Subject: Remote-controlled tracked mower for steep banks

Hello,

We run a national hire fleet and our own verge-mowing crews. Too many of our people still cut motorway banks and basin sides on foot with strimmers. We want a remote-controlled tracked mower with a 550 mm cut, so that the operator can stand on safe ground. We would take 600 a year. We run and repair them ourselves, so wearing parts must come off at the depot with ordinary hand tools.

It must work on slopes of 40 degrees, travel at 3.5 km/h or more and answer from 150 m away. The cutting height must be set from the transmitter, from 25 mm or lower up to at least 130 mm. A shift is spent far from any mains supply, and our crews can't stop to charge.

It has to pass a 1.05 m gateway, go under crash barriers and solar panels at 600 mm, and stand on 1.1 m of van floor. Two people load it by ramp, so keep it under 200 kg. Our chargers and test gear are 24 V, and the machine's electrics should be too.

Crews will drive it into trees. Allow for 1,400 N on the front, in line with either track. It lives in rain, dust and wet grass. A foot must not reach the blade from any side. If the radio drops out or someone hits the stop, everything must stop, and the machine must stay where it is on the bank.

This is a middle-priced machine: neither a toy nor a flagship. We know that you are a small sheet-metal and welding works, with no budget for large press tools or moulds and with hand assembly.

Regards,
Fleet engineering

---

**What the bank asks for**

I take 150 kg as the working mass. On 40 degrees the weight pulls back with 150 × 9.81 × sin 40 = 946 N. Rolling drag at a tenth of the ground load adds 113 N, so the tracks must push with 1,060 N. The other cases are 1,400 N on the front and a stone or stump at the blade.

**1. Energy for a shift without a socket**

Blade and tracks together need up to about 4.4 kW. Four hours on batteries would take 17.6 kWh, some 117 kg of cells at 0.15 kWh/kg, which the 200 kg limit doesn't allow. A hydraulic drive would work, but it brings hoses and oil to every depot repair. I choose a 224 cc petrol engine for the blade, with a belt-driven 28 V alternator that feeds a 24 V battery and electric track drives. The alternator gives up to 36 A, and level mowing should draw about 16 A. Climbs borrow from the battery. The fuel tank holds under 2 litres, so crews must carry petrol; how long a filling lasts is to be tested.

**2. Width, from the blade outward**

- The 550 mm blade turns inside skirts 570 apart, 576 outside.
- The chassis walls stand 592 apart inside and 600 outside.
- The 140 mm tracks run on 764 centres, which makes 918 over the axle heads.

The tracks stay outside the deck, so the deck can rise and fall between the walls.

**3. Sprockets above the deck**

With the sprockets at wheel height, the gearmotors would lie where the deck moves. I raise them to 273 mm, above the deck plate, and the track becomes a triangle of 32 links of 60 mm. The ground run is 620 mm between the end wheels.

- **Torque:** ten teeth give a pitch radius of 95.5 mm, so the climb needs 1,060 / 2 × 0.0955 = 51 N m at each sprocket. A 1,000 W motor at 3,000 rpm through 27:1 gives about 75 N m continuously and 140 N m at peak. The gearbox is rated at 150 N m.
- **Speed:** 111 rpm × 0.6 m = 4.0 km/h.
- **Holding:** spur gears run back, so each motor has an 8 N m spring-applied brake. The slope asks 45 / 27 = 1.7 N m of it.
- **Structure:** peak pull is 140 / 0.0955 = 1,470 N. It acts 38 mm beyond the gearbox nose and puts 21 MPa of bending into the 30 mm shaft there. The torque's shear is highest in the 25 mm keyed end, at 46 MPa before the keyway's notch is counted. A doubler behind each wall and a rib beside each sprocket carry the pull into the track beam.

**4. Wheels that a depot can rebuild**

All six wheels use the same hub, two sealed 6004 bearings and a 20 mm through-bolt. The front idler sits in a fork that slides in the beam. Its M10 screw is set by two nuts in an open notch, and the slot gives 72 mm of travel. The idler slides back about 53 mm from its working place, to slacken a track for removal.

**5. Lifting the deck level**

Four screw columns would need synchronising and would stand in the clippings. I use four equal 204 mm arms, joined by tie rods and a cross tube, so the deck stays level. Two 1,500 N actuators push 63 mm levers, and their 50 mm stroke covers cuts from 20 to 150 mm.

The deck with its engine is estimated at 43 kg. At the highest cut it asks 422 N × 0.198 m = 84 N m. With the rods 60 mm above the pivot, that is about 700 N per actuator. Lead screws hold it without power.

The actuators' end switches are fixed, so the hanger bolts sit in slots with 8 mm of adjustment each way. The deck is levelled there.

**6. Engine, blade and deck as one unit**

The vertical-shaft engine stands on the deck and turns the blade directly, with no spindle bearings or blade belt to replace. The price is that the blade turns whenever the engine runs. For ramps and gateways the control board has a travel mode, with the ignition earthed and the tracks on the battery. At 3,200 rpm, the engine's 4.4 kW is 13 N m, which the blade shares with the alternator, and the tips run at 92 m/s.

A 3 mm plate alone is too limp under a single-cylinder engine that turns 53 times a second. A 20 × 40 tube, two ribs, two stays and a pad stiffen it. The first mode is estimated near 70 Hz and is still to be tested. The ribs and a bolted cover also box in the alternator belt.

**7. Feet and stones**

The side skirts reach 15 mm below the blade. The rear has hinged flaps with a fixed wall close inside them, so they open outward only. At the 150 mm cut, though, the flaps end 137 mm above the ground and the blade's tips turn 57 mm further in, so a shoe can get under. A deeper rear guard has to be worked out. The front flaps must swing inward or the grass would be flattened before it is cut. Fixed bars must hang ahead of them, to stop a foot but let grass through; their gaps need trials with a foot probe and in wet grass.

A stone or stump at the blade isn't covered by a sum yet: the blow on the blade's screws, the key and the crankshaft has to be worked out, and thrown stones tested.

**8. Electrics, leads and stopping**

Two 12 V 24 Ah batteries, the controllers and the fuses sit in a steel box over the tail. Two fans draw air through it behind mesh. The aerials are under the floor, because a steel box would screen them. The receiver is rated for 200 m and has a fail-safe.

The stop button drops the contactor and brakes and earths the ignition. The actuator leads run inside the chassis rails. The engine and alternator leads hang in loops long enough for the whole lift. The motor leads have 120 A plugs.

**Making it at 600 a year**

- **Frame:** mostly 4 mm S235, laser-cut, folded and MAG welded. A tube frame would need more sawn joints and separate mounting plates.
- **Box and outer covers:** 2 mm DC01, cut and folded, with no large tools.
- **Small press tools** for 8,400 flaps and 4,800 roller dishes, where the count pays, and for 1,200 actuator brackets, which are too narrow for our brake.
- **Turned parts:** hubs, axle bolts, spacers, bronze bushes and pulleys.
- **Blade:** 4 mm wear steel of 450 HB, cut, winged and ground.
- **Finish:** powder coat, with the faces that the axles clamp left bare; zinc on wheel hubs, rollers and most bolts.
- **Bought:** tracks, engine, alternator, gearmotors, actuators, bearings, belt and all electrics but the control board.

**Assembly**

1. Weld the frame and box in a jig, then coat them.
2. Fit the motor sockets and the charge regulator, then forks, wheels and axles, then gearmotors and sprockets.
3. Fit lamps, hood, bumper and front levers.
4. Build the deck on the bench with engine, alternator, belt, blade, flaps and rear cranks.
5. Bring it up from below, pin it, fit actuators and tie rods, and level it.
6. Fit the other electrics, then the tracks, bridge cover and lid.

For service, the blade comes off with one bolt and two screws. A flap row comes off with two bolts, once the deck is lowered to bring them clear of the walls.

**Check against the brief**

The model below still lacks front bars, a deeper rear guard, runners on the skirts, a longer track and a lower guard for the deck lip. All five must be in it before release.

| Target | Verdict |
|---|---|
| 550 mm cut | Met |
| Cut 25 to 130 mm, set remotely | Met on firm ground: 20 to 150 |
| 3.5 km/h | Met with charge in the battery: 4.0; missed on long 40-degree climbs once it is low: about 2 |
| 150 m reach | Receiver rated 200 m; to be tested as installed |
| 1.05 m gateway | Met: 918 mm |
| 600 mm height | Met: 514 at the highest cut |
| 1.1 m of floor | Met: 997 at every cut; front bars, rear guard, lip guard and longer track must stay within the other 103 |
| Under 200 kg | Estimated at 150; to be weighed |
| 24 V | Met |
| 40 degree slope | Torque met; tipping and grip to be tested; the engine's maker must approve its oil and fuel feed at this tilt, or another engine must be chosen |
| Shift without charging | Missed on long steep climbs; level work balances by estimate; mixed work on banks to be tested |
| 1,400 N on the front | Met in the bumper's tube; its bolts' seat in the front member to be tested; missed at the deck lip on forward climbs, below about a 105 mm cut at 40 degrees |
| No foot at the blade | Sides to be tested; missed at the front, and at the rear on high cuts |
| Stop and hold | Brake torque met; response to radio loss and blade run-down to be tested |
| Rain and dust | To be tested |
| Hand-tool repair | Met for blade and flaps; to be tested for the belt and the tracks, and so for the wheels and sprockets inside them |
| Middle price | Not costed |

**Weak spots**

- **Tipping:** backward tipping is estimated at 44 degrees at the highest cut, only 4 above the target. The steepest banks should be mown across or climbed in reverse. The rear rollers must move back on a longer track, by a distance to be worked out from the weighed machine and proved on a tilt table; it will turn less easily.
- **Battery:** at both motors' full rating it lasts an estimated 11 minutes. A 40-degree climb takes 1,060 N × 1.11 m/s = 1,180 W before losses, more than the 1,000 W alternator gives; a larger one would take power from the blade, and this one already clears the rear member by only 4 mm. The control board slows long climbs as the battery runs down: if 60% of the alternator's power reaches the tracks, 40 degrees can be climbed at 1,000 × 0.6 / 1,060 = 0.57 m/s, about 2 km/h. That misses the 3.5 km/h. A stronger engine and alternator, with room for them, must be worked out, unless the buyer accepts this speed on such climbs; that question is still open.
- **Bumper and lip:** the bumper bears on the wall's edge 82 mm inboard of the load, which gives about 85 MPa in its tube, where S235 yields at 235, and pulls the outer bolt with 1,400 × 82 / 44 = 2,600 N. The deck lip comes forward as it sinks, to 501 mm ahead of the middle rollers. With the bumper's face at 430 mm, just ahead of the tracks, the lip would lead it below about an 85 mm cut. At the lowest cut a central 1,400 N blow on the lip asks (1,400 × 0.178 − 422 × 0.100) / 0.054 / 2 = 1,920 N of each actuator. That is over its rating and just under its 2,000 N peak, and a blow at the lip's corner loads one actuator and the cross tube more. So the chassis walls run forward to 500 mm and hold the bumper's face at 520, which is 19 mm ahead of the lip at the lowest cut. On a forward climb, though, the lip still meets an upright trunk first: at the lowest cut from about 5 degrees, and at 40 degrees below about a 105 mm cut. A lower guard that carries this blow into the walls has to be worked out with the front bars, which must stay behind the bumper's face; a stump too low for the bumper must still be steered round.
- **Ground clearance:** at the 20 mm cut the side skirts are only 5 mm above the ground, and the blade bolt's head 8.6 mm. Where the tracks' 11 mm blocks sink into soft turf the skirts would drag, even at a 25 mm cut, so they need runners along their edges.

design.py (build123d, millimetres) builds the pieces and their assembly, and ends with product, the parts list, where each made piece names the folder of its shop programs. Its other words: bodies: what moves as one, the first standing still; joins: how the copies of a body hold; joints: a tree, each at 0 in the pose drawn; stops: copies that meet at the end of a range; loops: pins that close a linkage; couples: gears, screws, belts and cables; rolls: how it runs on the floor; cables: drawn only; order: each copy with the way it comes from, and how far; show: about six seconds of the product at work; along: threaded on before the wire is fixed; yearly: how many are made in a year; spec: the ratings, loads, sizes and flows of such a product; drives: what moves each axis; tools: tool points with their payload. Part 1 of 4:

FILE: design.py
"""Remote-controlled tracked mower, 550 mm cut. x forward, y to the left, z up, origin under the middle rollers."""

from functools import cache
from math import acos, asin, atan2, cos, degrees, dist, hypot, pi, radians, sin, tan

from build123d import *


SIDES = (-1, 1)  # right, left
UP, DOWN, AHEAD, ASTERN = (0, 0, 1), (0, 0, -1), (1, 0, 0), (-1, 0, 0)
CUT = Mode.SUBTRACT
EDGE_BREAK = 0.3  # laser-cut edges are broken before coating: small pieces are tumbled, long blanks brushed

# Track and wheels
TRACK_Y, TRACK_W, TRACK_PITCH, LINKS = 382, 140, 60, 32
TREAD_H, BAND_T, CORD_DEPTH, BAR_H = 11, 13, 8.5, 4
LUG_Y, LUG_H = 17, 24
REAR_X, MIDDLE_X, ROLLER_Z, ROLLER_R = -307, 0, 84, 60
IDLER_X, IDLER_Z, IDLER_R, IDLER_T = 313, 107, 79, 12
DISH_T, DISH_BEND, DISH_IN, DISH_OUT = 3, 6, 28, 56
HUB_HALF, HUB_D, HUB_COLLAR, HUB_BORE = 50, 50, 54, 35
BEARING_SUNK, SEAT_DEPTH = 3, 15.1  # the hub's mouth pilots the outer spacer, and the clamped inner rings can't preload the balls
AXLE_D, AXLE_L, AXLE_THREAD, AXLE_NUT_H = 19.96, 150, 27, 20  # both bearings slide onto the turned and plated shank
BEARING_BORE, BEARING_D, BEARING_W, BEARING_PRESS = 20, 42, 12, 0.015  # 6004-2RS in an N7 seat
SPACER_D, SPACER_BORE, DISH_HOLE = 26, 21, HUB_D + 0.3
COLLAR_D, COLLAR_W, SHIELD_D, SHIELD_NOSE, STACK_PLAY = HUB_BORE - 3, 10, 40, 1.5, 0.2  # the play is at each end of a wheel, until its nut is tight

# Sprocket and its drive
SPROCKET_X, SPROCKET_Z, SPROCKET_T, TEETH = -211, 273, 10, 10
ROOT_R, TIP_R, WINDOW_IN, WINDOW_OUT, SPOKE_W = 83, 100, 47, 70, 18
TOP_TOOTH, FIRST_SCREW = 91, 20  # degrees up from forward
FLANGE_D, FLANGE_T, FLANGE_PCD, BOSS_D = 88, 10, 70, 40
BOSS_IN, BOSS_OUT = 24, 13  # from the flange's inner face
SHAFT_D, KEY_W, KEY_H, KEY_SEAT, KEYWAY_TO = 25, 8, 7, 4, 15.8  # DIN 6885
GEAR_LEAN, MOTOR_RISE, GEAR_BOSS, GEAR_NOSE, BOSS_CAP_D = 9, 135, (-33, 112), 58, 20
GEAR_BOLTS = [(-45, 0), (45, 0), (-32, 36), (32, 36)]
GEAR_SHAFTS = ((0, 0), (0, 57), GEAR_BOSS, (0, MOTOR_RISE))  # output, two layshafts, input
GEAR_STAGES = ((2, -25, -8), (2.25, -41, -29), (6, -59, -48))  # ratio and faces, 27:1 in all
GEAR_JOURNALS = ((30, -27, 52), (15, -49, -4), (12, -68, -6), (10, -62, -38))
MOTOR_FACE, MOTOR_SEAT, MOTOR_FLANGE, MOTOR_L, MOTOR_PCD = -76, -38, 128, 100, 110
MOTOR_SHAFT, COUPLING_D, COUPLING_L, ROTOR_JOURNAL, ROTOR_D, STATOR_D, STACK_Z, STACK_L = 14, 24, 14, 17, 60, 100, -82, 50
SPIGOT_D, SPIGOT_H, SPIGOT_PLAY = 60, 3, 0.03  # centres the motor on the gear case
BRAKE_D, BRAKE_L = 94, 22  # spur gears run back on a slope, so each motor has a brake

# Frame
PLATE, PLATE_BEND = 4, 4
WALL_Y, WALL_REAR, WALL_FRONT, FOOT_Y, FOOT_FRONT = 300, -318, 500, 345, 275  # the walls hold the bumper 19 ahead of the deck's lip at the lowest cut
RAIL_Z, RAIL_W, RAIL_REAR, RAIL_LIP, NOSE_Z, THROAT_X = 330, 32, -125, 42, 253, 248
BEAM_HALF, BEAM_BOTTOM, BEAM_TOP, BEAM_REAR, BEAM_FRONT, BEAM_NOSE = 64, 62, 157, -286, 326, 315
SLOT_X, SLOT_L, NOTCH_X, NOTCH_Z = 296, 92, (143, 184), 107
SLEEVE_D, SLEEVE_WALL, SLEEVE_L, VENT_HOLE, LEAD_HOLE = 25, 5, RAIL_W - 2 * PLATE, 5, 10
GUSSET_X, GUSSET_H, GUSSET_W = (20, 197), 80, 70
DRIVE_RIB_X, RIB_H, RIB_KNEE, RIB_TOP = -154, 145, 38, 16  # it runs up behind the sprocket to carry its pull down to the beam
DOUBLER_FRONT, DOUBLER_Z = -140, (193, 326)  # inside each wall, under the gear case and the rear member
FORK_T, FORK_BEND, FORK_HALF, FORK_H, FORK_BACK, FORK_NOSE = 6, 8, 59.6, 50, 88, 27
FORK_BACK_H, FORK_TAPER, LUG_BACK = 82, (20, 45), 56  # the legs' taper and the lug are placed from the axle
TENSION_OFF, TENSION_Z, TENSION_L, TENSION_PITCH, BLOCK_T = 36, 117, 150, 1.5, 10
TENSION_HOLE = 12  # in the block and in the fork's back
BLOCK_X = NOTCH_X[0] - BLOCK_T  # the screw slides through the block, so its nuts stay in the notch over the whole travel
MEMBER_W, MEMBER_H, REAR_TUBE = 42, 56, (40, 40, 2)
BUMPER_W, BUMPER_H, BUMPER_WALL, BUMPER_Y, BUMPER_R, BUMPER_END, BUMPER_Z = 20, 40, 2, 446, 60, 437, 301
BUMPER_BOLTS = (-256, -211, 211, 256)
CRUSH_D, CRUSH_WALL, CRUSH_L, CRUSH_HOLE = 16, 2.5, BUMPER_W - BUMPER_WALL, 16.5
BUMPER_BACK = WALL_FRONT + BUMPER_W / 2 - BUMPER_END
RAIL_Y, RAIL_IN = WALL_Y - RAIL_W / 2, WALL_Y - RAIL_W
INSIDE_Y, GEAR_Y = WALL_Y - PLATE, WALL_Y - 2 * PLATE

# Lift
LINK_T, PIVOT_X, PIVOT_Z = 6, (23, 303), 307
LEVER_PIN, LEVER_TUBE, LEVER_LEAN, TUBE_D = 63, 107, 3, 22
ARM_L, ARM_DROOP, STROKE = 204, 27, 50  # the actuators' whole stroke spans the cutting heights
PIVOT_BORE, PIN_BORE, RUNNING = 20, 12, 0.1
OUTER_Y, CRANK_Y, ARM_Y, HANGER_Y, TIE_Y = 304.5, 256, 232, 221.5, 248.5  # inner faces of the plates
CRANK_HUB_Y, CRANK_HUB_L, CRANK_HUB_D = 229, 36, 30
BUSH_FLANGE, END_PLAY = 1.5, 0.5
# Thrust washers make all four arms hold the deck sideways; the levers float at their left pivot, to take up the frame's width
SIDE_FLOAT, THRUST_D = 3, 28
THRUST_T = SIDE_FLOAT - END_PLAY
CLEVIS_D, CLEVIS_EYE, CLEVIS_HOLE = 9.95, 10.1, 10.3  # the actuators turn on plain shoulders
KEY_HOLE = 16  # behind the track's top run: at the highest cut a hexagon key reaches the front hanger screw
TAIL_X, TAIL_Z, ACTUATOR_Y, ROD_D = 88, 365, 283, 18
BRACKET_X, BRACKET_W, BRACKET_H, BRACKET_T = (54, 98), 28, 44, 3
CUT_LOW, CUT_HIGH = 20, 150
HANGER_ADJUST = 8  # each way in the hangers' slots: the deck is set level at the highest cut, with the actuators at their end switches

# Deck
DECK_T, DECK_Z, DECK_HALF, DECK_REAR, DECK_FRONT, SKIRT_Z, LIP_L = 3, 184, 288, -314, 396, 90, 27
FLAP_ROD_X, FLAP_ROD_Z, FLAP_ROD_D = (-310, 383), 165, 12  # the front flaps swing in with the grass, 16 clear of the blade
FLAPS, FLAP_W, FLAP_PITCH, FLAP_L, FLAP_T, FLAP_EYE, FLAP_CURL = 7, 79, 81.2, 73, 2, 6.4, 280
ENGINE_X, ENGINE_PCD, ENGINE_PILOT = 30, 203, 88
ALTERNATOR_X, ALTERNATOR_D, ALTERNATOR_SHAFT, ALTERNATOR_ROTOR = -177, 130, 15, 80
ALTERNATOR_EARS, EAR_T, SHAFT_THREAD = (30, 89), 8, 10  # it slides on two coach bolts, whose nuts are on top
BELT_SLACKEN, BELT_TAKE_UP = 10, 15  # fully taken up and at the highest cut, the alternator is 4 clear of box and rear member
# A frame under the deck lifts the engine's first mode to 70 Hz, over its 53 turns a second, and boxes the belt in
DECK_TUBE, DECK_TUBE_X, DECK_RIB_Y, DECK_RIB_FOOT, COVER_PITCH, COVER_BOLT_Y = (20, 40, 2), 94, 77, 26, 180, 60.5
ENGINE_PAD_W, ENGINE_PAD_T, STAY_X, STAY_END, HANGER_TAB = 60, 6, -104, 20, 24
FLAP_STOP_X, FLAP_STOP_H, OUTLET_Y, OUTLET = -301, 66, (130, 228), (84, 32)  # the rear flaps swing outward only
BLADE_D, BLADE_Z, BLADE_T, BLADE_W, BLADE_BEND, WING_ANGLE = 550, 105, 4, 60, 10, 30
BLADE_HOLE, BLADE_SCREWS, EDGE_FROM, BEVEL_FROM, BEVEL_ANGLE, EDGE_LAND = 10.3, 54, 140, 120, 30, 0.4
BELT_Z, BELT_W, BELT_H, GROOVE_H, GROOVE_ANGLE = 163, 10, 6, 9, 38  # section Z
SMALL_GROOVE_ANGLE = 34  # ISO 4183, section Z on a datum diameter up to 80
ENGINE_PULLEY_D, ALTERNATOR_PULLEY_D, PULLEY_W, PULLEY_L = 98, 63, 18, 22
ADAPTER_D, ADAPTER_FLANGE = 74, 10
CLIP_X, CLIP_Y, CLIP_D, CLIP_REACH = (-130, -50), -190, 13, 16

# Covers
SHEET, SHEET_BEND, LID_T = 2, 2, 2
BOX_FRONT, BOX_REAR, BOX_Z, BOX_LIP, TOP_Z = -278, -446, 285, 28, 486.5
LID_KNEE, LID_SLOPE, LID_SKIRT, LID_GAP = -358, 37, 14, 1
FAN_X, FAN_Z, FAN_SIZE, FAN_HOLES, FAN_T = -363, 370, 92, 82.5, 25
SOCKET_X, SOCKET_Z, SOCKET_SCREWS = -330, 445, 40
HINGE_X, HINGE_Z, HINGE_Y, HINGE_W, HINGE_SCREWS, HINGE_REACH, LID_OPEN = -272, 492, 184, 40, 24, 26, 110
KNOB_Z, STOP_X, METER_Y, METER_DOWN = 299, -318, -150, 52
GUARD_Y, GUARD_REAR, GUARD_FRONT, GUARD_IN, BAY_X = 298, -239, -50, 169, -112
VENT_X, VENT_PITCH, VENTS, VENT_W, VENT_ROWS = -63, 12.4, 14, 7, ((340, 395), (410, 469))
BRIDGE_SCREW, FOOT_SCREW_X, RAIL_HOLE_X = (-250, 228), -36, 0
THROTTLE_Y, THROTTLE_Z, THROTTLE_SCREWS, THROTTLE_REACH = 233, 407, 62, 27
HOOD_X, HOOD_Z, HOOD_FOOT, HOOD_KNEE, HOOD_Y, HOOD_BOLT = (454, 512), 403, 118, 162, 283, (480, 100)
LAMP_X, LAMP_Y = 474, 211
PLUG_Y, PLUG_Z, PLUG_THREAD, PLUG_OUT, PLUG_DROP, PLUG_LEAN = 268, 450, 32, 16, 26, 8
GROMMET_Y, GROMMET_Z, GROMMET_HOLE, GROMMET_WAYS = (-246, 0, 246), 316, 26, 10
DRAIN_X, DRAIN_Y, DRAIN_D = (-425, -340), 275, 8
AERIAL_X, AERIAL_Y, AERIAL_THREAD = -412, 190, 10  # under the box's tail, in the open air
SEAL_W, SEAL_H, FILTER_T = 6, 12, 1.5
REGULATOR_Z, REGULATOR_SPACING = 398, 88  # outside the box, in the open air

# Inside the box
BATTERY, BATTERY_X, BATTERY_Y, STRAP_X, STRAP_W = (77, 181, 170), -322.5, 130, -338, 30
TERMINAL, POST_D, POST_TAP, FOAM, LUG_RISE = (18, 72, 7), 14, 10, 4, 3.5
BOOT_D, BOOT_H, BOOT_GRIP = 22, 17, 0.5
TRAY_X, TRAY_HALF, TRAY_TOP, TRAY_FOOT, TRAY_BOLT, TRAY_GROMMET_Z = -367, 229, 442, 28, (-383, 84), 422
BOARD_L, BOARD_W, BOARD_T, BOARD_Z, BOARD_HOLES, STANDOFF = 160, 104, 1.6, 352, (150, 94), 10
UNITS = {  # across the tray as seen from behind, height, screw spacing
    "Controller right": (156, 342, 126), "Controller left": (-156, 342, 126), "Receiver": (-56, 428, 56),
    "Contactor": (-120, 410, 56), "Isolator": (-192, 410, 52), "Fuse box": (120, 410, 66), "Solenoid": (196, 414, 50),
}
PLUGS = {  # on the control board, as seen from behind
    "Supply": (-72, 30), "Controller left": (-72, 14), "Fan left": (-72, 0), "Lamp left": (-72, -14), "Actuator left": (-72, -30),
    "Solenoid": (72, 30), "Controller right": (72, 14), "Fan right": (72, 0), "Lamp right": (72, -14), "Actuator right": (72, -30),
    "Contactor": (-58, 44), "Receiver": (-40, 44), "Stop": (-24, 44), "Brake left": (-8, 44), "Brake right": (4, 44), "Meter": (44, 44), "Ignition": (59, -22),
}
FLOOR_Z = BOX_Z + SHEET
STRAP_HALF, STRAP_BOLT, STRAP_END = (BATTERY[1] / 2 + reach for reach in (0.5, 17, 26))
STRAP_H = BATTERY[2] + FOAM

# Standard fasteners
HEXAGON = {4: (7, 2.8, 3.2, 5), 5: (8, 3.5, 4.7, 6.2), 6: (10, 4, 5.2, 7), 8: (13, 5.3, 6.8, 9.2), 10: (16, 6.4, 8.4, 11.4), 12: (18, 7.5, 10.8, 14.4),
           14: (21, 8.8, 12.8, 17), 16: (24, 10, 14.8, 19.6), 20: (30, 13, 14, AXLE_NUT_H)}  # across flats, head, nut, lock nut
WASHER = {8: (8.4, 16, 1.6), 10: (10.5, 20, 2), 12: (13, 24, 2.5), 14: (15, 28, 2.5),
          "hub": (17, 30, 4),  # EN 14399-5: it bridges the sprocket hub's bore
          "blade": (10.5, 34, 5)}  # it clamps the blade outside the adapter's bore
CLEAR = {3: 3.4, 4: 4.5, 5: 5.5, 6: 6.6, 8: 9, 10: 11, 14: 14.5, 20: 20.5}
CLINCH = {4: (5.4, 7.9, 2), 6: (8.7, 11, 4)}  # shank, body, height
FITTED = {  # bolts turned from hexagon bar: thread, pitch, threaded length, whole length, shoulder diameter and length, across flats
    "axle": (20, 2.5, AXLE_THREAD, AXLE_L, AXLE_D, 0, 30),
    "rod": (8, 1.25, 16, 80, CLEVIS_D, OUTER_Y - CRANK_Y + WASHER[10][2] + 2 * END_PLAY, 14),
    "tail": (8, 1.25, 12.5, 42, CLEVIS_D, BRACKET_W, 14),
}


# ---------------------------------------------------------------- sketching

def polar(r, angle, centre=(0, 0)):
    return centre[0] + r * cos(radians(angle)), centre[1] + r * sin(radians(angle))


def side_plane(y):
    """Sketches in x and z; its normal points to -y."""
    return Plane.XZ.offset(-y)


def end_plane(x):
    """Sketches in y and z; its normal points to +x."""
    return Plane.YZ.offset(x)


def level(z):
    return Plane.XY.offset(z)


def upward(face):
    return face if face.normal_at().Z > 0 else -face


def outline(*corners):
    """A polygon; a third number rounds that corner."""
    points, runs = [Vector(c[:2]) for c in corners], []
    for k, corner in enumerate(corners):
        p, r = points[k], corner[2] if len(corner) > 2 else 0
        a, b = (points[k - 1] - p).normalized(), (points[(k + 1) % len(points)] - p).normalized()
        half = radians(a.get_angle(b)) / 2
        runs.append((p + a * r / tan(half), p + (a + b).normalized() * r * (1 / sin(half) - 1), p + b * r / tan(half)) if r else (p,))
    edges = []
    for run, following in zip(runs, runs[1:] + runs[:1]):
        if len(run) == 3:
            edges.append(Edge.make_three_point_arc(*run))
        if (following[0] - run[-1]).length > 1e-6:
            edges.append(Edge.make_line(run[-1], following[0]))
    return upward(Face(Wire(edges)))


def oblong(x0, x1, y0, y1, r=0):
    return outline((x0, y0, r), (x1, y0, r), (x1, y1, r), (x0, y1, r))


def run_normals(circles):
    """For a band anticlockwise round circles (x, y, r): the angle of the outward normal on each straight run."""
    return [degrees(atan2(b[1] - a[1], b[0] - a[0]) - acos((a[2] - b[2]) / dist(a[:2], b[:2]))) for a, b in zip(circles, circles[1:] + circles[:1])]


def wrap(*circles, grow=0):
    """What a band round these circles encloses."""
    normals, edges = run_normals(circles), []
    for k, c in enumerate(circles):
        start, following = normals[k - 1], circles[(k + 1) % len(circles)]
        turn = (normals[k] - start) % 360
        edges.append(Edge.make_three_point_arc(*(polar(c[2] + grow, start + turn * f, c) for f in (0, 0.5, 1))))
        edges.append(Edge.make_line(polar(c[2] + grow, normals[k], c), polar(following[2] + grow, normals[k], following)))
    return upward(Face(Wire(edges)))


def sector(r0, r1, a0, a1):
    """Part of a ring."""
    inner, outer = ([polar(r, a) for a in (a0, (a0 + a1) / 2, a1)] for r in (r0, r1))
    return upward(Face(Wire([Edge.make_three_point_arc(*inner), Edge.make_line(inner[2], outer[2]), Edge.make_three_point_arc(*outer[::-1]), Edge.make_line(outer[0], inner[0])])))


def folded(t, r, *points):
    """The section of a sheet folded along these points, with its metal on their left and inside radius r."""
    ways = [(Vector(b) - Vector(a)).normalized() for a, b in zip(points, points[1:])]
    near, far = [], []
    for p, a, b in zip(points, ways[:1] + ways, ways + ways[-1:]):
        turn, across = a.cross(b).Z, Vector(-a.Y - b.Y, a.X + b.X) * t / (1 + a.dot(b))
        radii = (0, 0) if abs(turn) < 1e-6 else (r + t, r) if turn > 0 else (r, r + t)
        near.append((*p, radii[0]))
        far.append((p[0] + across.X, p[1] + across.Y, radii[1]))
    return outline(*near, *far[::-1])


# ---------------------------------------------------------------- features of the part that is being built

def pad(plane, sketch, amount, mode=Mode.ADD, taper=0):
    extrude(plane * sketch, amount, dir=plane.z_dir, mode=mode, taper=taper)


def block(x0, x1, y0, y1, z0, z1, r=0, mode=Mode.ADD):
    pad(level(z0), oblong(x0, x1, y0, y1, r), z1 - z0, mode)


def discs(plane, d, centres, amount, mode=Mode.ADD):
    with BuildSketch() as sketch:
        with Locations(*centres):
            Circle(d / 2)
    pad(plane, sketch.sketch, amount, mode)


def holes(plane, d, centres, depth):
    discs(plane, d, centres, depth, CUT)


def turned(*profile, plane=Plane.XY, mode=Mode.ADD):
    """Revolves corners (radius, height) about the plane's normal."""
    revolve(plane * (Plane.XZ * outline(*profile)), Axis(plane.origin, plane.z_dir), mode=mode)


def flange(start, end, out, way, t, r, *corners, angle=90):
    """Folds a flange onto the edge start-end of a sheet's inside face. The sheet runs on toward out and turns toward way;
    the corners are measured along the edge and away from the bend."""
    start, end, out, way, a = Vector(start), Vector(end), Vector(out), Vector(way), radians(angle)
    revolve(Face(Wire.make_polygon([start, end, end - way * t, start - way * t])), Axis(start + way * r, out.cross(way)), angle)
    along, away, inward = (end - start).normalized(), out * cos(a) + way * sin(a), way * cos(a) - out * sin(a)
    extrude(Plane(start + (way - inward) * r, along, along.cross(away)) * outline(*corners), t, dir=-inward)


def hexagon(size, height):
    """A head or nut with chamfered corners."""
    flats = HEXAGON[size][0]
    corner, edge = flats / 2 / cos(pi / 6), flats * 0.062
    with BuildSketch() as sketch:
        RegularPolygon(corner, 6)
    extrude(sketch.sketch, height)
    turned((0, 0), (flats / 2, 0), (corner + 0.1, edge), (corner + 0.1, height - edge), (flats / 2, height), (0, height), mode=Mode.INTERSECT)


def shank(d, length, top=0):
    turned((0, top), (0, -length), (d / 2 - 0.4, -length), (d / 2, 0.4 - length), (d / 2, top))


def sleeve(d, bore, length, edge=0.3):
    with BuildPart() as part:
        turned((bore / 2 + edge, 0), (d / 2 - edge, 0), (d / 2, edge), (d / 2, length - edge), (d / 2 - edge, length), (bore / 2 + edge, length), (bore / 2, length - edge), (bore / 2, edge))
    return part.part


def fitted_bolt(kind, flats_cut=True):
    size, pitch, _, length, d, shoulder, flats = FITTED[kind]
    head = HEXAGON[size][1]
    corner, edge, lead = flats / 2 / cos(pi / 6), flats * 0.062, 0.7 * pitch
    step = [(size / 2, -shoulder), (d / 2 - 0.2, -shoulder), (d / 2, 0.5 - shoulder)] if shoulder else []
    tip = min(size, d) / 2
    with BuildPart() as part:
        turned((0, -length), (tip - lead, -length), (tip, lead - length), *step, (d / 2, 0), (flats / 2, 0), (corner + 0.1, edge), (corner + 0.1, head - edge), (flats / 2, head), (0, head))
        if flats_cut:
            with BuildSketch(level(head)):
                RegularPolygon(corner, 6)
            extrude(amount=-head - length, mode=Mode.INTERSECT)
    return part.part


def mirrored(shape):
    with BuildPart() as part:
        add(shape)
        mirror(about=Plane.XZ, mode=Mode.REPLACE)
    return part.part


# ---------------------------------------------------------------- places that follow from the sizes

PIN = polar(LEVER_PIN, 90 - LEVER_LEAN)
TUBE = polar(LEVER_TUBE, 90 - LEVER_LEAN)
ARM_END = polar(ARM_L, 180 + ARM_DROOP)
ROD_EYE = (PIVOT_X[1] + PIN[0], PIVOT_Z + PIN[1])
ACTUATOR_L = dist((TAIL_X, TAIL_Z), ROD_EYE)
DECK_PINS = [(x + ARM_END[0], PIVOT_Z + ARM_END[1]) for x in PIVOT_X]
TRACK_WHEELS = ((SPROCKET_X, SPROCKET_Z, ROOT_R + BAR_H), (REAR_X, ROLLER_Z, ROLLER_R), (IDLER_X, IDLER_Z, IDLER_R + BAR_H))
ENGINE_BOLTS = [polar(ENGINE_PCD / 2, a) for a in (60, 180, 300)]
FORK_HOLES = [(s * TENSION_OFF, TENSION_Z - IDLER_Z) for s in SIDES]
FLANGE_SCREWS = [polar(FLANGE_PCD / 2, a) for a in range(0, 360, 90)]
MOTOR_SCREWS = [polar(MOTOR_PCD / 2, a) for a in (-15, 45, 105, 165)]
ALTERNATOR_FEET = [(ALTERNATOR_EARS[0], s * ALTERNATOR_EARS[1]) for s in SIDES]
FAN_CORNERS = [(i * FAN_HOLES / 2, j * FAN_HOLES / 2) for i in SIDES for j in SIDES]
BOARD_CORNERS = [(i * BOARD_HOLES[0] / 2, j * BOARD_HOLES[1] / 2) for i in SIDES for j in SIDES]
HINGE_HOLES = [s * HINGE_Y + k * HINGE_SCREWS / 2 for s in SIDES for k in SIDES]
STRAP_BOLTS = [(STRAP_X, s * BATTERY_Y + k * STRAP_BOLT) for s in SIDES for k in SIDES]
UNIT_SCREWS = [(u + k * spacing / 2, v) for u, v, spacing in UNITS.values() for k in SIDES]
REGULATOR_BOLTS = [REGULATOR_Z + s * REGULATOR_SPACING / 2 for s in SIDES]
LID_REAR = BOX_REAR - LID_GAP - LID_T
LID_LINE = [(BOX_FRONT - 1, TOP_Z), (LID_KNEE, TOP_Z), (LID_REAR, TOP_Z - (LID_KNEE - LID_REAR) * tan(radians(LID_SLOPE))), (LID_REAR, FLOOR_Z)]
TRAY_FACE = Plane((TRAY_X, 0, 0), (0, -1, 0), (-1, 0, 0))
METER_AT = polar(METER_DOWN, 180 + LID_SLOPE, LID_LINE[1])
METER_FACE = Plane((METER_AT[0], METER_Y, METER_AT[1]), (0, -1, 0), (-sin(radians(LID_SLOPE)), 0, cos(radians(LID_SLOPE))))
PULLEY_Z = BELT_Z - PULLEY_W / 2
ADAPTER_L = PULLEY_Z - BLADE_Z - BLADE_T
DECK_UNDER, DECK_INSIDE = DECK_Z - DECK_T, DECK_HALF - DECK_T
COVER_Z = DECK_UNDER - DECK_TUBE[1]
DECK_RIB_L = DECK_TUBE_X - FLAP_STOP_X - PLATE
DECK_RIB_X = DECK_TUBE_X - DECK_RIB_L / 2
COVER_BOLTS = [(k * COVER_PITCH, s * COVER_BOLT_Y) for s in SIDES for k in (-1, 0, 1)]
INNER_POST, OUTER_POST = BATTERY_Y - TERMINAL[1], BATTERY_Y + TERMINAL[1]


def lift_angle(cut):
    """How far the levers turn from where they stand, for a cutting height."""
    return ARM_DROOP - degrees(asin((BLADE_Z - cut - ARM_END[1]) / ARM_L))


def gear_face(side):
    """The gear case's mounting face: its normal points outward, its y toward the motor."""
    return Plane((SPROCKET_X, side * GEAR_Y, SPROCKET_Z), (-side * cos(radians(GEAR_LEAN)), 0, side * sin(radians(GEAR_LEAN))), (0, side, 0))


def on_wall(side, point):
    p = gear_face(side).from_local_coords(point)
    return p.X, p.Z


def track_stations(shift=0):
    """A plane at each link of the track, on its inner surface: x along it, z outward. Link 0 lies on the sprocket's top tooth."""
    normals, legs = run_normals(TRACK_WHEELS), []
    for k, c in enumerate(TRACK_WHEELS):
        following, turn = TRACK_WHEELS[(k + 1) % 3], (normals[k] - normals[k - 1]) % 360
        legs.append((radians(turn) * (c[2] + CORD_DEPTH), c, normals[k - 1], turn))
        legs.append((dist(polar(c[2], normals[k], c), polar(following[2], normals[k], following)), c, normals[k], 0))
    loop, planes = sum(leg[0] for leg in legs), []
    for link in range(LINKS):
        s = (legs[0][0] * (TOP_TOOTH - legs[0][2]) / legs[0][3] + (link + shift) * loop / LINKS) % loop
        for length, c, start, turn in legs:
            if s <= length:
                break
            s -= length
        normal = start + turn * s / length
        x, z = polar(0 if turn else s, normal + 90, polar(c[2], normal, c))
        planes.append(Plane((x, 0, z), (-sin(radians(normal)), 0, cos(radians(normal))), (cos(radians(normal)), 0, sin(radians(normal)))))
    return planes


# ---------------------------------------------------------------- frame

def wall(side):
    """A chassis wall with its foot and rail, drawn on the left."""
    bend = PLATE + PLATE_BEND
    with BuildPart() as part:
        pad(side_plane(WALL_Y), outline(
            (WALL_REAR, BEAM_TOP + bend), (FOOT_FRONT, BEAM_TOP + bend), (FOOT_FRONT, DECK_Z, 6), (THROAT_X, DECK_Z, 18), (THROAT_X, NOSE_Z, 22), (WALL_FRONT, NOSE_Z, 14),
            (WALL_FRONT, RAIL_Z - bend), (RAIL_REAR, RAIL_Z - bend), (RAIL_REAR, RAIL_Z - 2 * bend, 2), (RAIL_REAR - 5, RAIL_Z - 2 * bend, 2), (RAIL_REAR - 5, RAIL_Z, 3), (WALL_REAR, RAIL_Z, 30)), PLATE)
        pad(end_plane(WALL_REAR), folded(PLATE, PLATE_BEND, (INSIDE_Y, BEAM_TOP + 2 * bend), (INSIDE_Y, BEAM_TOP), (FOOT_Y, BEAM_TOP)), FOOT_FRONT - WALL_REAR)
        pad(end_plane(RAIL_REAR), folded(PLATE, PLATE_BEND, (WALL_Y, RAIL_Z - 2 * bend), (WALL_Y, RAIL_Z), (RAIL_IN, RAIL_Z), (RAIL_IN, RAIL_Z - RAIL_LIP)), WALL_FRONT - RAIL_REAR)
        holes(side_plane(WALL_Y), CLEAR[14], [(x, PIVOT_Z) for x in PIVOT_X], RAIL_W)
        holes(side_plane(WALL_Y), GEAR_NOSE + 0.5, [(SPROCKET_X, SPROCKET_Z)], PLATE)
        holes(side_plane(WALL_Y), KEY_HOLE, [polar(ARM_L, 180 + ARM_DROOP - lift_angle(CUT_HIGH), (PIVOT_X[1], PIVOT_Z))], PLATE)
        holes(side_plane(WALL_Y), CLEAR[8], [on_wall(side, p) for p in GEAR_BOLTS], PLATE)
        holes(level(RAIL_Z), LEAD_HOLE, [(RAIL_HOLE_X, RAIL_Y)], -PLATE)
        holes(level(RAIL_Z), CLINCH[6][0], [(FOOT_SCREW_X, RAIL_Y)], -PLATE)
    return part.part


def make_wall_left():
    return wall(1)


def make_wall_right():
    return mirrored(wall(-1))


@cache
def make_beam_left():
    bend, nose_r = PLATE + PLATE_BEND, 46
    with BuildPart() as part:
        pad(end_plane(BEAM_REAR), folded(PLATE, PLATE_BEND, (BEAM_HALF, BEAM_BOTTOM), (BEAM_HALF, BEAM_TOP), (-BEAM_HALF, BEAM_TOP), (-BEAM_HALF, BEAM_BOTTOM)), BEAM_FRONT - BEAM_REAR)
        with BuildSketch(mode=Mode.PRIVATE) as cheek:
            with Locations((BEAM_NOSE, BEAM_BOTTOM + nose_r)):
                Circle(nose_r)
            add(outline((BEAM_REAR - 75, BEAM_BOTTOM, 23), (BEAM_NOSE, BEAM_BOTTOM), (BEAM_NOSE, BEAM_TOP - bend - 2), (BEAM_REAR, BEAM_TOP - bend - 2)))
            add(oblong(BEAM_REAR, WALL_FRONT, BEAM_TOP - bend - 2, BEAM_TOP), mode=CUT)
        block(BEAM_NOSE, BEAM_FRONT, -BEAM_HALF, BEAM_HALF, BEAM_BOTTOM, IDLER_Z, mode=CUT)
        for y in (BEAM_HALF, PLATE - BEAM_HALF):
            pad(side_plane(y), cheek.sketch, PLATE)
        with BuildSketch(side_plane(BEAM_HALF)):
            with Locations((REAR_X, ROLLER_Z), (MIDDLE_X, ROLLER_Z)):
                Circle(CLEAR[20] / 2)
            with Locations((SLOT_X, IDLER_Z)):
                SlotOverall(SLOT_L, CLEAR[20])
        extrude(amount=2 * BEAM_HALF, mode=CUT)
        pad(side_plane(BEAM_HALF), oblong(*NOTCH_X, NOTCH_Z, BEAM_TOP + 20, 8), PLATE, CUT)  # reaches the tension screw
        block(*NOTCH_X, 8, BEAM_HALF + 20, BEAM_TOP - 2 * bend, BEAM_TOP, 8, CUT)
        block(208, WALL_FRONT, -22, 22, BEAM_TOP - PLATE, BEAM_TOP, 12, CUT)  # room for the idler
        block(191, 230, -9, 9, BEAM_TOP - PLATE, BEAM_TOP, 4, CUT)
        block(WALL_REAR, BEAM_REAR + 22, -34, 34, BEAM_TOP - PLATE, BEAM_TOP, 20, CUT)
    return part.part


def make_beam_right():
    return mirrored(make_beam_left())


def gusset_plate(height, knee, top):
    step = FOOT_Y - WALL_Y + 1
    with BuildPart() as part:
        pad(Plane.XY, outline((0, 6), (6, 0), (step, 0), (step, -PLATE), (GUSSET_W, -PLATE), (GUSSET_W, 1), (knee, 20, 30), (top, height), (0, height)), PLATE)
    return part.part


def make_gusset():
    return gusset_plate(GUSSET_H, 19, 4)


def make_drive_rib():
    return gusset_plate(RIB_H, RIB_KNEE, RIB_TOP)


def make_doubler():
    """Its corners clear the box and, at the highest cut, the flap rod's bolt."""
    low, high = DOUBLER_Z
    with BuildPart() as part:
        pad(Plane.XY, outline((WALL_REAR, low + 29, 6), (WALL_REAR + 20, low, 6), (DOUBLER_FRONT, low, 10), (DOUBLER_FRONT, high, 10),
                              (BOX_FRONT + 23, high, 6), (BOX_FRONT + 1, BOX_Z, 2), (WALL_REAR, BOX_Z)), PLATE)
        holes(Plane.XY, GEAR_NOSE + 1, [(SPROCKET_X, SPROCKET_Z)], PLATE)
        holes(Plane.XY, CLEAR[8], [on_wall(1, p) for p in GEAR_BOLTS], PLATE)
    return part.part


def make_front_member():
    with BuildPart() as part:
        pad(side_plane(RAIL_IN), folded(PLATE, PLATE_BEND, (0, -MEMBER_H), (0, 0), (-MEMBER_W, 0)), 2 * RAIL_IN)
        holes(end_plane(0), CLEAR[10], [(y, BUMPER_Z - RAIL_Z) for y in BUMPER_BOLTS], -PLATE)
        holes(level(0), CLEAR[8], [(HOOD_BOLT[0] - WALL_FRONT, s * HOOD_BOLT[1]) for s in SIDES] + [(LAMP_X - WALL_FRONT, s * LAMP_Y) for s in SIDES], -PLATE)
    return part.part


def box_tube(width, height, thickness, half):
    """Across the machine, with a vent underneath."""
    with BuildPart() as part:
        with BuildSketch(Plane.XZ):
            RectangleRounded(width, height, 2 * thickness)
            RectangleRounded(width - 2 * thickness, height - 2 * thickness, thickness, mode=CUT)
        extrude(amount=half, both=True)
        holes(level(-height / 2), VENT_HOLE, [(0, 0)], thickness)
    return part.part


def make_rear_member():
    return box_tube(*REAR_TUBE, GEAR_Y)


def crush_sleeve(d, thickness, length):
    """Keeps a bolt from crushing the hollow section that it passes."""
    with BuildPart() as part:
        with BuildSketch():
            Circle(d / 2)
            Circle(d / 2 - thickness, mode=CUT)
        extrude(amount=length)
    return part.part


def make_rail_sleeve():
    return crush_sleeve(SLEEVE_D, SLEEVE_WALL, SLEEVE_L)


def make_bumper_sleeve():
    return crush_sleeve(CRUSH_D, CRUSH_WALL, CRUSH_L)


def make_tension_block():
    with BuildPart() as part:
        cheek, top = BEAM_HALF - PLATE - TENSION_OFF, BEAM_TOP - PLATE - TENSION_Z  # it is welded to both
        pad(Plane.XY, outline((cheek, -16), (cheek, top - 6), (cheek - 6, top), (-14, top), (-14, -16, 6)), BLOCK_T)
        holes(Plane.XY, TENSION_HOLE, [(0, 0)], BLOCK_T)
    return part.part


def make_actuator_bracket():
    half, (x0, x1) = BRACKET_W / 2, BRACKET_X
    with BuildPart() as part:
        pad(end_plane(x0), folded(BRACKET_T, BRACKET_T, (-half, BRACKET_H), (-half, 0), (half, 0), (half, BRACKET_H)), x1 - x0)
        pad(side_plane(half), outline((x0, 0), (x1, 0), (x1, BRACKET_H, 6), (x0, BRACKET_H, 6)), BRACKET_W, Mode.INTERSECT)
        holes(side_plane(half), CLEVIS_HOLE, [(TAIL_X, TAIL_Z - RAIL_Z)], BRACKET_W)
    return part.part


def make_bumper():
    back = -BUMPER_BACK
    with BuildPart() as part:
        with BuildLine() as path:
            FilletPolyline((back, -BUMPER_Y), (0, -BUMPER_Y), (0, BUMPER_Y), (back, BUMPER_Y), radius=BUMPER_R)
        with BuildSketch(Plane((back, -BUMPER_Y, 0), (0, 1, 0), (1, 0, 0))):
            RectangleRounded(BUMPER_W, BUMPER_H, 2 * BUMPER_WALL)
            RectangleRounded(BUMPER_W - 2 * BUMPER_WALL, BUMPER_H - 2 * BUMPER_WALL, BUMPER_WALL, mode=CUT)
        sweep(path=path.wire())
        holes(end_plane(0), CLEAR[10], [(y, 0) for y in BUMPER_BOLTS], BUMPER_W)
        holes(end_plane(0), CRUSH_HOLE, [(y, 0) for y in BUMPER_BOLTS], -BUMPER_W)
    return part.part


# ---------------------------------------------------------------- running gear

def make_wheel_hub():
    r, seat, end = HUB_D / 2, (BEARING_D - BEARING_PRESS) / 2, HUB_HALF
    half = [(HUB_COLLAR / 2, DISH_IN), (r, DISH_IN), (r, end - 1), (r - 1, end), (seat + 0.6, end), (seat, end - 0.6), (seat, end - SEAT_DEPTH), (HUB_BORE / 2, end - SEAT_DEPTH)]
    with BuildPart() as part:
        turned(*half, *((x, -z) for x, z in half[::-1]))
    return part.part


def make_roller_dish():
    with BuildPart() as part:
        revolve(Plane.XZ * folded(DISH_T, DISH_BEND, (DISH_HOLE / 2, 0), (ROLLER_R, 0), (ROLLER_R, DISH_OUT - DISH_IN)), Axis.Z)
    return part.part


def make_idler_disc():
    with BuildPart() as part:
        with BuildSketch():
            Circle(IDLER_R)
            Circle(HUB_COLLAR / 2 + 0.15, mode=CUT)
            with PolarLocations(52, 6):  # lightening holes
                Circle(13, mode=CUT)
        extrude(amount=IDLER_T)
    return part.part


BEARING_FACE = HUB_HALF - BEARING_SUNK
INNER_SPACER_L = 2 * (BEARING_FACE - BEARING_W)
ROLLER_SPACER_L = BEAM_HALF - PLATE - BEARING_FACE - STACK_PLAY
IDLER_SPACER_L = FORK_HALF - FORK_T - BEARING_FACE - STACK_PLAY


def make_inner_spacer():
    """Its collar keeps it in line with the bearings until the axle is in."""
    bore, r, end = SPACER_BORE / 2, SPACER_D / 2, INNER_SPACER_L / 2
    half = [(COLLAR_D / 2, COLLAR_W / 2), (r, COLLAR_W), (r, end - 0.3), (r - 0.3, end), (bore + 0.3, end), (bore, end - 0.3)]
    with BuildPart() as part:
        turned(*half, *((x, -z) for x, z in half[::-1]))
    return part.part


def outer_spacer(length):
    """Its nose bears on the inner ring; its body lies in the hub's mouth, shields the seal and spreads the axle's clamp load."""
    bore, nose, r = CLEAR[20] / 2, SPACER_D / 2, SHIELD_D / 2
    with BuildPart() as part:
        turned((bore + 0.3, 0), (nose - 0.3, 0), (nose, 0.3), (nose, SHIELD_NOSE), (r - 0.3, SHIELD_NOSE), (r, SHIELD_NOSE + 0.3), (r, length - 1), (r - 1, length),
               (bore + 1, length), (bore, length - 1), (bore, 0.3))
    return part.part


def make_roller_spacer():
    return outer_spacer(ROLLER_SPACER_L)


def make_idler_spacer():
    return outer_spacer(IDLER_SPACER_L)


def make_axle_bolt():
    return fitted_bolt("axle")


def make_fork():
    """Keeps the axle square: its back carries half the screw's push to the inner leg. The screw passes through the outer hole, on either side of the machine."""
    nose, back, (near, far) = FORK_H / 2, FORK_BACK_H / 2, FORK_TAPER
    upper = [(FORK_NOSE, nose, 16), (-near, nose, 12), (-far, back, 12), (-FORK_BACK, back)]
    with BuildPart() as part:
        pad(level(-back), folded(FORK_T, FORK_BEND, (FORK_NOSE, FORK_HALF), (-FORK_BACK, FORK_HALF), (-FORK_BACK, -FORK_HALF), (FORK_NOSE, -FORK_HALF)), FORK_BACK_H)
        pad(side_plane(FORK_HALF), outline(*upper, *((x, -z, *r) for x, z, *r in upper[::-1])), 2 * FORK_HALF, Mode.INTERSECT)
        holes(side_plane(FORK_HALF), CLEAR[20], [(0, 0)], 2 * FORK_HALF)
        holes(end_plane(-FORK_BACK), TENSION_HOLE, FORK_HOLES, FORK_T)
    return part.part


def make_fork_lug():
    """The tension screw is run home in it from the front, and travels with the fork."""
    leg = FORK_HALF - FORK_T - TENSION_OFF
    with BuildPart() as part:
        pad(Plane.XY, outline((leg, -13), (leg, 13), (-13, 13, 5), (-13, -13, 5)), BLOCK_T)
        holes(Plane.XY, 10, [(0, 0)], BLOCK_T)  # M10
    return part.part


def make_sprocket():
    first = TOP_TOOTH - FIRST_SCREW
    with BuildPart() as part:
        with BuildSketch(mode=Mode.PRIVATE) as windows:
            Circle(WINDOW_OUT)
            Circle(WINDOW_IN, mode=CUT)
            with PolarLocations(WINDOW_OUT, TEETH // 2, first):
                Rectangle(WINDOW_OUT, SPOKE_W, mode=CUT)
            fillet(windows.vertices(), 3)
        with BuildSketch() as plate:
            Circle(ROOT_R)
            with PolarLocations(0, TEETH, first):
                add(outline((ROOT_R - 4, -11.5), (TIP_R, -6.5, 2), (TIP_R, 6.5, 2), (ROOT_R - 4, 11.5)))
            fillet([v for v in plate.vertices() if abs(hypot(v.X, v.Y) - ROOT_R) < 0.01], 3)
            add(windows.sketch, mode=CUT)
            Circle(BOSS_D / 2 + 0.15, mode=CUT)
            with Locations(*FLANGE_SCREWS):
                Circle(CLEAR[8] / 2, mode=CUT)
        extrude(amount=SPROCKET_T)
    return part.part


def keyway(width, to, z0, z1):
    block(0, to, -width / 2, width / 2, z0, z1, mode=CUT)


def make_sprocket_hub():
    bore, boss, rim = SHAFT_D / 2, BOSS_D / 2, FLANGE_D / 2
    with BuildPart() as part:
        turned((bore + 0.5, -BOSS_IN), (boss - 1, -BOSS_IN), (boss, 1 - BOSS_IN), (boss, 0), (rim - 0.5, 0), (rim, 0.5), (rim, FLANGE_T - 1), (rim - 1, FLANGE_T), (boss, FLANGE_T),
               (boss, BOSS_OUT - 1), (boss - 1, BOSS_OUT), (bore + 0.5, BOSS_OUT), (bore, BOSS_OUT - 0.5), (bore, 0.5 - BOSS_IN))
        keyway(KEY_W, KEYWAY_TO, -BOSS_IN, BOSS_OUT)
        holes(Plane.XY, 8, FLANGE_SCREWS, FLANGE_T)  # M8
    return part.part


def make_track():
    """Rubber track 140 x 60 x 32: two staggered rows of T-blocks outside, drive bars between guide lugs inside."""
    half, sunk = TRACK_W / 2, 4
    with BuildPart() as tread:
        pad(level(BAND_T - sunk), outline((-20, 12), (4, 12), (4, 26), (9, 31), (21, 31), (21, 59), (9, 59), (4, 64), (4, 79), (-20, 79)), TREAD_H + sunk, taper=25)
    with BuildPart() as lugs:
        for y in (-LUG_Y, LUG_Y):
            loft([level(sunk) * oblong(-17, 17, y - 8, y + 9 if y > 0 else y + 8), level(-LUG_H) * oblong(-8.5, 8.5, y - 6, y + 5)])
        pad(side_plane(LUG_Y), outline((-15, sunk), (-11, -BAR_H), (11, -BAR_H), (15, sunk)), 2 * LUG_Y)
    with BuildPart() as pocket:
        pad(side_plane(7), outline((-14, -BAR_H), (14, -BAR_H), (11, BAND_T + 1), (-11, BAND_T + 1)), 14)
    with BuildPart() as part:
        pad(side_plane(half), wrap(*TRACK_WHEELS, grow=BAND_T), TRACK_W)
        pad(side_plane(11), wrap(*TRACK_WHEELS, grow=BAND_T + 3), 22)
        add([plane * tread.part for plane in track_stations(0.25)] + [plane * Rot(0, 0, 180) * tread.part for plane in track_stations(0.75)])
        pad(side_plane(half), wrap(*TRACK_WHEELS, grow=BAND_T + TREAD_H), TRACK_W, Mode.INTERSECT)
        pad(side_plane(half), wrap(*TRACK_WHEELS), TRACK_W, CUT)
        for y in (half, 0.6 - half):  # the mould's seam round each edge
            pad(side_plane(y), wrap(*TRACK_WHEELS, grow=7) - wrap(*TRACK_WHEELS, grow=5.5), 0.6, CUT)
        add([plane * lugs.part for plane in track_stations(0.5)])
        add([plane * pocket.part for plane in track_stations()], mode=CUT)
    return part.part


HUB_SEAT = TRACK_Y + SPROCKET_T / 2 - GEAR_Y  # from the gear case's face to the hub's flange
NUT_SEAT = HUB_SEAT + BOSS_OUT + WASHER["hub"][2]
SPLIT_PIN_AT, DRIVE_KEY_L, DRIVE_KEY_AT = 15.5, 32, -6


def gear_pair(stage):
    """Pitch radii of a stage's wheel and pinion, less their play."""
    ratio, spacing = GEAR_STAGES[stage][0], dist(*GEAR_SHAFTS[stage:stage + 2])
    return spacing * ratio / (1 + ratio) - 0.1, spacing / (1 + ratio) - 0.1


def gear_shaft(k, centre=(0, 0), room=0, mode=Mode.ADD):
    """Shaft k of the gearbox, with the wheel that drives it and the pinion that it drives with; the teeth are left plain"""
    d, z0, z1 = GEAR_JOURNALS[k]
    discs(level(z0 - room / 10), d + room / 10, [centre], z1 - z0 + room / 5, mode)
    for stage, gear in ((k, 0), (k - 1, 1)):
        if 0 <= stage < len(GEAR_STAGES):
            _, z0, z1 = GEAR_STAGES[stage]
            discs(level(z0 - room), 2 * (gear_pair(stage)[gear] + room), [centre], z1 - z0 + 2 * room, mode)

def make_gear_case():
    _, layshaft, _, motor = GEAR_SHAFTS
    with BuildPart() as part:
        pad(level(-46), wrap((*layshaft, 49), (8, 75, 42), (*GEAR_BOSS, 26), (-24, 55, 36)), 42)
        fillet(part.faces().sort_by(Axis.Z)[0].edges(), 4)
        pad(level(-34), wrap((0, 0, 41), (*layshaft, 48)), 30)  # the deck's hanger bolt rises past this step
        pad(level(MOTOR_FACE), wrap((*motor, MOTOR_FLANGE / 2), (*GEAR_BOSS, 38)), MOTOR_SEAT - MOTOR_FACE)
        discs(level(MOTOR_SEAT), 84, [motor], 6)
        discs(level(-4), 76, [(0, 0)], 4)
        discs(level(-27), 20, GEAR_BOLTS, 27)
        discs(level(-52), 28, [layshaft, GEAR_BOSS], 51)
        turned((0, 0), (GEAR_NOSE / 2, 0), (GEAR_NOSE / 2, 8), (26, 12), (24, 52), (0, 52))
        for k, centre in enumerate(GEAR_SHAFTS):
            gear_shaft(k, centre, 1, CUT)
        holes(level(MOTOR_FACE), COUPLING_D + 1, [motor], COUPLING_L + 0.5)
        seat = SPIGOT_D / 2
        turned((0, 0), (seat + 0.5, 0), (seat, 0.5), (seat, SPIGOT_H + 0.5), (0, SPIGOT_H + 0.5), plane=Plane((*motor, MOTOR_FACE)), mode=CUT)
        holes(level(-1), BOSS_CAP_D, [GEAR_BOSS], -2)
        holes(level(MOTOR_FACE), CLEAR[6], [(u, v + MOTOR_RISE) for u, v in MOTOR_SCREWS], MOTOR_SEAT - MOTOR_FACE)
        holes(level(0), 8, GEAR_BOLTS, -22)
    return part.part


def make_boss_cap():
    """The bright cap over the fast layshaft's bearing."""
    with BuildPart() as part:
        turned((0, -3), (BOSS_CAP_D / 2, -3), (BOSS_CAP_D / 2, 0, 0.5), (5, 0), (5, 3, 1), (0, 3))
        hex_socket(3, 5, 3)
    return part.part


def make_layshaft(k):
    with BuildPart() as part:
        gear_shaft(k)
    return part.part


def flatted(d):
    """The motor's shaft end, with its flat."""
    return Face(Wire.make_circle(d / 2)) & oblong(-d, d / 2 - 1.5, -d, d)


def make_input_pinion():
    with BuildPart() as part:
        gear_shaft(3)
        discs(level(MOTOR_FACE), COUPLING_D, [(0, 0)], COUPLING_L)
        pad(level(MOTOR_FACE), flatted(MOTOR_SHAFT + 0.08), COUPLING_L - 1, CUT)
        turned((0, 0), (MOTOR_SHAFT / 2 + 1, 0), (MOTOR_SHAFT / 2 - 2, 2), (0, 2), plane=level(MOTOR_FACE), mode=CUT)
    return part.part


def make_drive_shaft():
    shoulder, end, r = HUB_SEAT - BOSS_IN, NUT_SEAT + 22, SHAFT_D / 2 - 0.01
    with BuildPart() as part:
        gear_shaft(0)
        turned((0, 0), (15, 0), (15, shoulder), (r, shoulder), (r, HUB_SEAT + BOSS_OUT - 2), (r - 1, HUB_SEAT + BOSS_OUT - 1), (8, HUB_SEAT + BOSS_OUT - 1), (8, end - 1), (7, end), (0, end))
        key_seat(SHAFT_D, KEY_W, KEY_SEAT, DRIVE_KEY_L, HUB_SEAT + DRIVE_KEY_AT)
        holes(end_plane(-8), 4, [(0, NUT_SEAT + SPLIT_PIN_AT)], 16)
        turned((0, end), (2.5, end), (0, end - 4), mode=CUT)  # centre hole
    return part.part


# The track motor hangs from its flange at z = 0.
def make_track_motor():
    spigot = (SPIGOT_D - SPIGOT_PLAY) / 2
    with BuildPart() as part:
        with BuildSketch():
            Circle(55)
            with PolarLocations(56, 30):
                Rectangle(10, 4.5)
        extrude(amount=-MOTOR_L)
        discs(Plane.XY, MOTOR_FLANGE, [(0, 0)], -14)
        holes(level(-MOTOR_L), STATOR_D, [(0, 0)], MOTOR_L - 14)
        holes(Plane.XY, ROTOR_JOURNAL + 0.1, [(0, 0)], -14)
        turned((20, 0), (spigot, 0), (spigot, SPIGOT_H - 0.5), (spigot - 0.5, SPIGOT_H), (20, SPIGOT_H))
        holes(Plane.XY, 6, MOTOR_SCREWS, -14)
    return part.part


def make_motor_cap():
    """End shield and brake housing."""
    bore = ROTOR_JOURNAL / 2 + 0.05
    with BuildPart() as part:
        turned((bore, 0), (24, 0), (26, -8), (52, -8), (52, 0), (58, 0), (58, -12, 4), (BRAKE_D / 2, -14), (BRAKE_D / 2, -14 - BRAKE_L, 4), (0, -14 - BRAKE_L), (0, -12.2), (bore, -12.2))
    return part.part


def stator_slots():
    return [Rot(0, 0, angle) * sector(ROTOR_D / 2 + 3, STATOR_D / 2 - 6, -8, 8) for angle in range(0, 360, 30)]


def make_motor_stator():
    with BuildPart() as part:
        with BuildSketch(level(STACK_Z)):
            Circle(STATOR_D / 2)
            Circle(ROTOR_D / 2 + 0.5, mode=CUT)
            add(stator_slots(), mode=CUT)
        extrude(amount=STACK_L)
    return part.part


def make_motor_winding():
    inside, outside = ROTOR_D / 2 + 2, STATOR_D / 2 - 4
    with BuildPart() as part:
        extrude([level(STACK_Z) * slot for slot in stator_slots()], STACK_L, dir=UP)
        for z, rise in ((STACK_Z, -13), (STACK_Z + STACK_L, 13)):
            turned((inside, z), (outside, z), (outside, z + rise, 5), (inside, z + rise, 5))
    return part.part


def make_motor_rotor():
    with BuildPart() as part:
        discs(level(-0.5), ROTOR_JOURNAL, [(0, 0)], -MOTOR_L - 11.5)
        discs(level(STACK_Z), ROTOR_D, [(0, 0)], STACK_L)
        pad(level(-0.5), flatted(MOTOR_SHAFT), COUPLING_L - 1)
        chamfer(part.faces().sort_by(Axis.Z)[-1].edges(), 0.6)
    return part.part


def key_seat(d, width, depth, length, z):
    pad(end_plane(d / 2 - depth), oblong(-width / 2, width / 2, z - length / 2, z + length / 2, width / 2), depth + 1, CUT)


def make_key(d, width, height, depth, length):
    """DIN 6885 A, as it lies in a shaft of diameter d."""
    with BuildPart() as part:
        pad(end_plane(d / 2 - depth), oblong(-width / 2, width / 2, -length / 2, length / 2, width / 2), height)
    return part.part


def make_slotted_nut():
    with BuildPart() as part:
        hexagon(16, 13)
        discs(level(13), 22, [(0, 0)], 6)
        holes(Plane.XY, 16, [(0, 0)], 19)
        with BuildSketch(level(13)):
            for angle in (0, 60, 120):
                Rectangle(30, 4.5, rotation=angle)
        extrude(amount=6, mode=CUT)
    return part.part


def make_split_pin():
    with BuildPart() as part:
        discs(end_plane(-13), 3.7, [(0, 0)], 27)
        with Locations((-16, 0, 0)):
            Torus(3.2, 1.2)
        for s in SIDES:
            pad(level(-1.2), outline((12, 0), (13.8, 0), (18.5, s * 9), (17, s * 9.8)), 2.4)
    return part.part


# ---------------------------------------------------------------- lift

def link(*eyes):
    """A flat link round eyes (x, y, radius, hole)."""
    with BuildPart() as part:
        pad(Plane.XY, wrap(eyes[0][:3], eyes[-1][:3]), LINK_T)
        for x, y, _, d in eyes:
            if d:
                holes(Plane.XY, d, [(x, y)], LINK_T)
    return part.part


HUB_HOLE = CRANK_HUB_D + 0.3


def make_outer_lever():
    return link((0, 0, 19, PIVOT_BORE), (*PIN, 0, CLEVIS_HOLE), (*TUBE, 15, 0))


def make_inner_lever():
    return link((0, 0, 21, HUB_HOLE), (*PIN, 0, 8.3), (*TUBE, 17, TUBE_D + 0.3))


def make_rear_lever():
    return link((0, 0, 21, HUB_HOLE), (*PIN, 14, 8.3))


def make_lift_arm():
    return link((0, 0, 21, HUB_HOLE), (*ARM_END, 17, PIVOT_BORE))


def make_tie_rod():
    return link((0, 0, 13, PIN_BORE), (PIVOT_X[1] - PIVOT_X[0], 0, 13, PIN_BORE))


def make_crank_hub():
    return sleeve(CRANK_HUB_D, PIVOT_BORE, CRANK_HUB_L, 0.5)


def make_cross_tube():
    with BuildPart() as part:
        with BuildSketch():
            Circle(TUBE_D / 2)
            Circle(TUBE_D / 2 - SHEET, mode=CUT)
        extrude(amount=OUTER_Y, both=True)
        holes(end_plane(0), VENT_HOLE, [(0, 0)], -TUBE_D)
    return part.part


BUSHES = {  # journal, bore, flange, length of the journal
    "pivot": (PIVOT_BORE - RUNNING, 14.25, 26, CRANK_HUB_L + 2 * SIDE_FLOAT),
    "eye": (PIVOT_BORE - RUNNING, 14.25, 26, LINK_T + 2 * SIDE_FLOAT),
    "tie": (PIN_BORE - RUNNING, 8.2, 17, LINK_T + 2 * END_PLAY),
}


def bush(kind):
    """A flanged bronze bush that its bolt clamps, so that the link turns on it."""
    d, bore, rim, length = BUSHES[kind]
    end = BUSH_FLANGE + length
    with BuildPart() as part:
        turned((bore / 2, 0), (rim / 2, 0), (rim / 2, BUSH_FLANGE), (d / 2, BUSH_FLANGE), (d / 2, end - 0.4), (d / 2 - 0.4, end), (bore / 2, end))
    return part.part


def make_pivot_bush():
    return bush("pivot")


def make_eye_bush():
    return bush("eye")


def make_tie_bush():
    return bush("tie")


ROD_SPACER_D, ROD_SPACER_BORE, ROD_SPACER_L = 14, 10.2, OUTER_Y - ACTUATOR_Y - ROD_D / 2 - SIDE_FLOAT


def make_rod_spacer():
    """One lies loose on the rod bolt's shoulder at each side of the rod's eye."""
    return sleeve(ROD_SPACER_D, ROD_SPACER_BORE, ROD_SPACER_L)


def make_rod_bolt():
    return fitted_bolt("rod")


def make_tail_bolt():
    return fitted_bolt("tail")


def make_thrust_washer():
    return sleeve(THRUST_D, PIVOT_BORE + 0.2, THRUST_T)


def make_actuator_case():
    """Gear case, motor and tail lug, about the tail pin."""
    lug = BRACKET_W / 2 - BRACKET_T - 0.3
    with BuildPart() as part:
        pad(end_plane(15), outline((-19, -18, 6), (19, -18, 6), (19, 57, 17), (-19, 57, 17)), 27)
        fillet(part.faces().sort_by(Axis.X)[0].edges(), 2)
        pad(side_plane(lug), wrap((0, 0, 10), (18, 0, 13)), 2 * lug)
        pad(end_plane(42), oblong(-17, 17, -17, 17, 6), 14)
        turned((0, 42), (18.5, 42), (18.5, 48), (18, 48), (18, 131, 4), (8, 132), (7, 138, 2), (0, 138), plane=Plane((0, 0, 38), z_dir=(1, 0, 0)))
        turned((0, 15), (6.5, 15), (6.5, 11), (5, 11), (5, 9), (6, 9), (6, 3, 2), (0, 3), plane=Plane((0, 0, 46), z_dir=(1, 0, 0)))
        holes(side_plane(lug), CLEVIS_EYE, [(0, 0)], 2 * lug)
        pad(end_plane(33), oblong(-20, 20, -19, 58) - outline((-18.4, -17.4, 5.4), (18.4, -17.4, 5.4), (18.4, 56.4, 16.4), (-18.4, 56.4, 16.4)), 0.8, CUT)  # the gear cover's seam
        turned((17.4, 122), (19, 122), (19, 122.8), (17.4, 122.8), plane=Plane((0, 0, 38), z_dir=(1, 0, 0)), mode=CUT)  # the motor's end cap and its screws
        discs(end_plane(130), 5, [(s * 11.5, 38) for s in SIDES], 3.5)
    return part.part
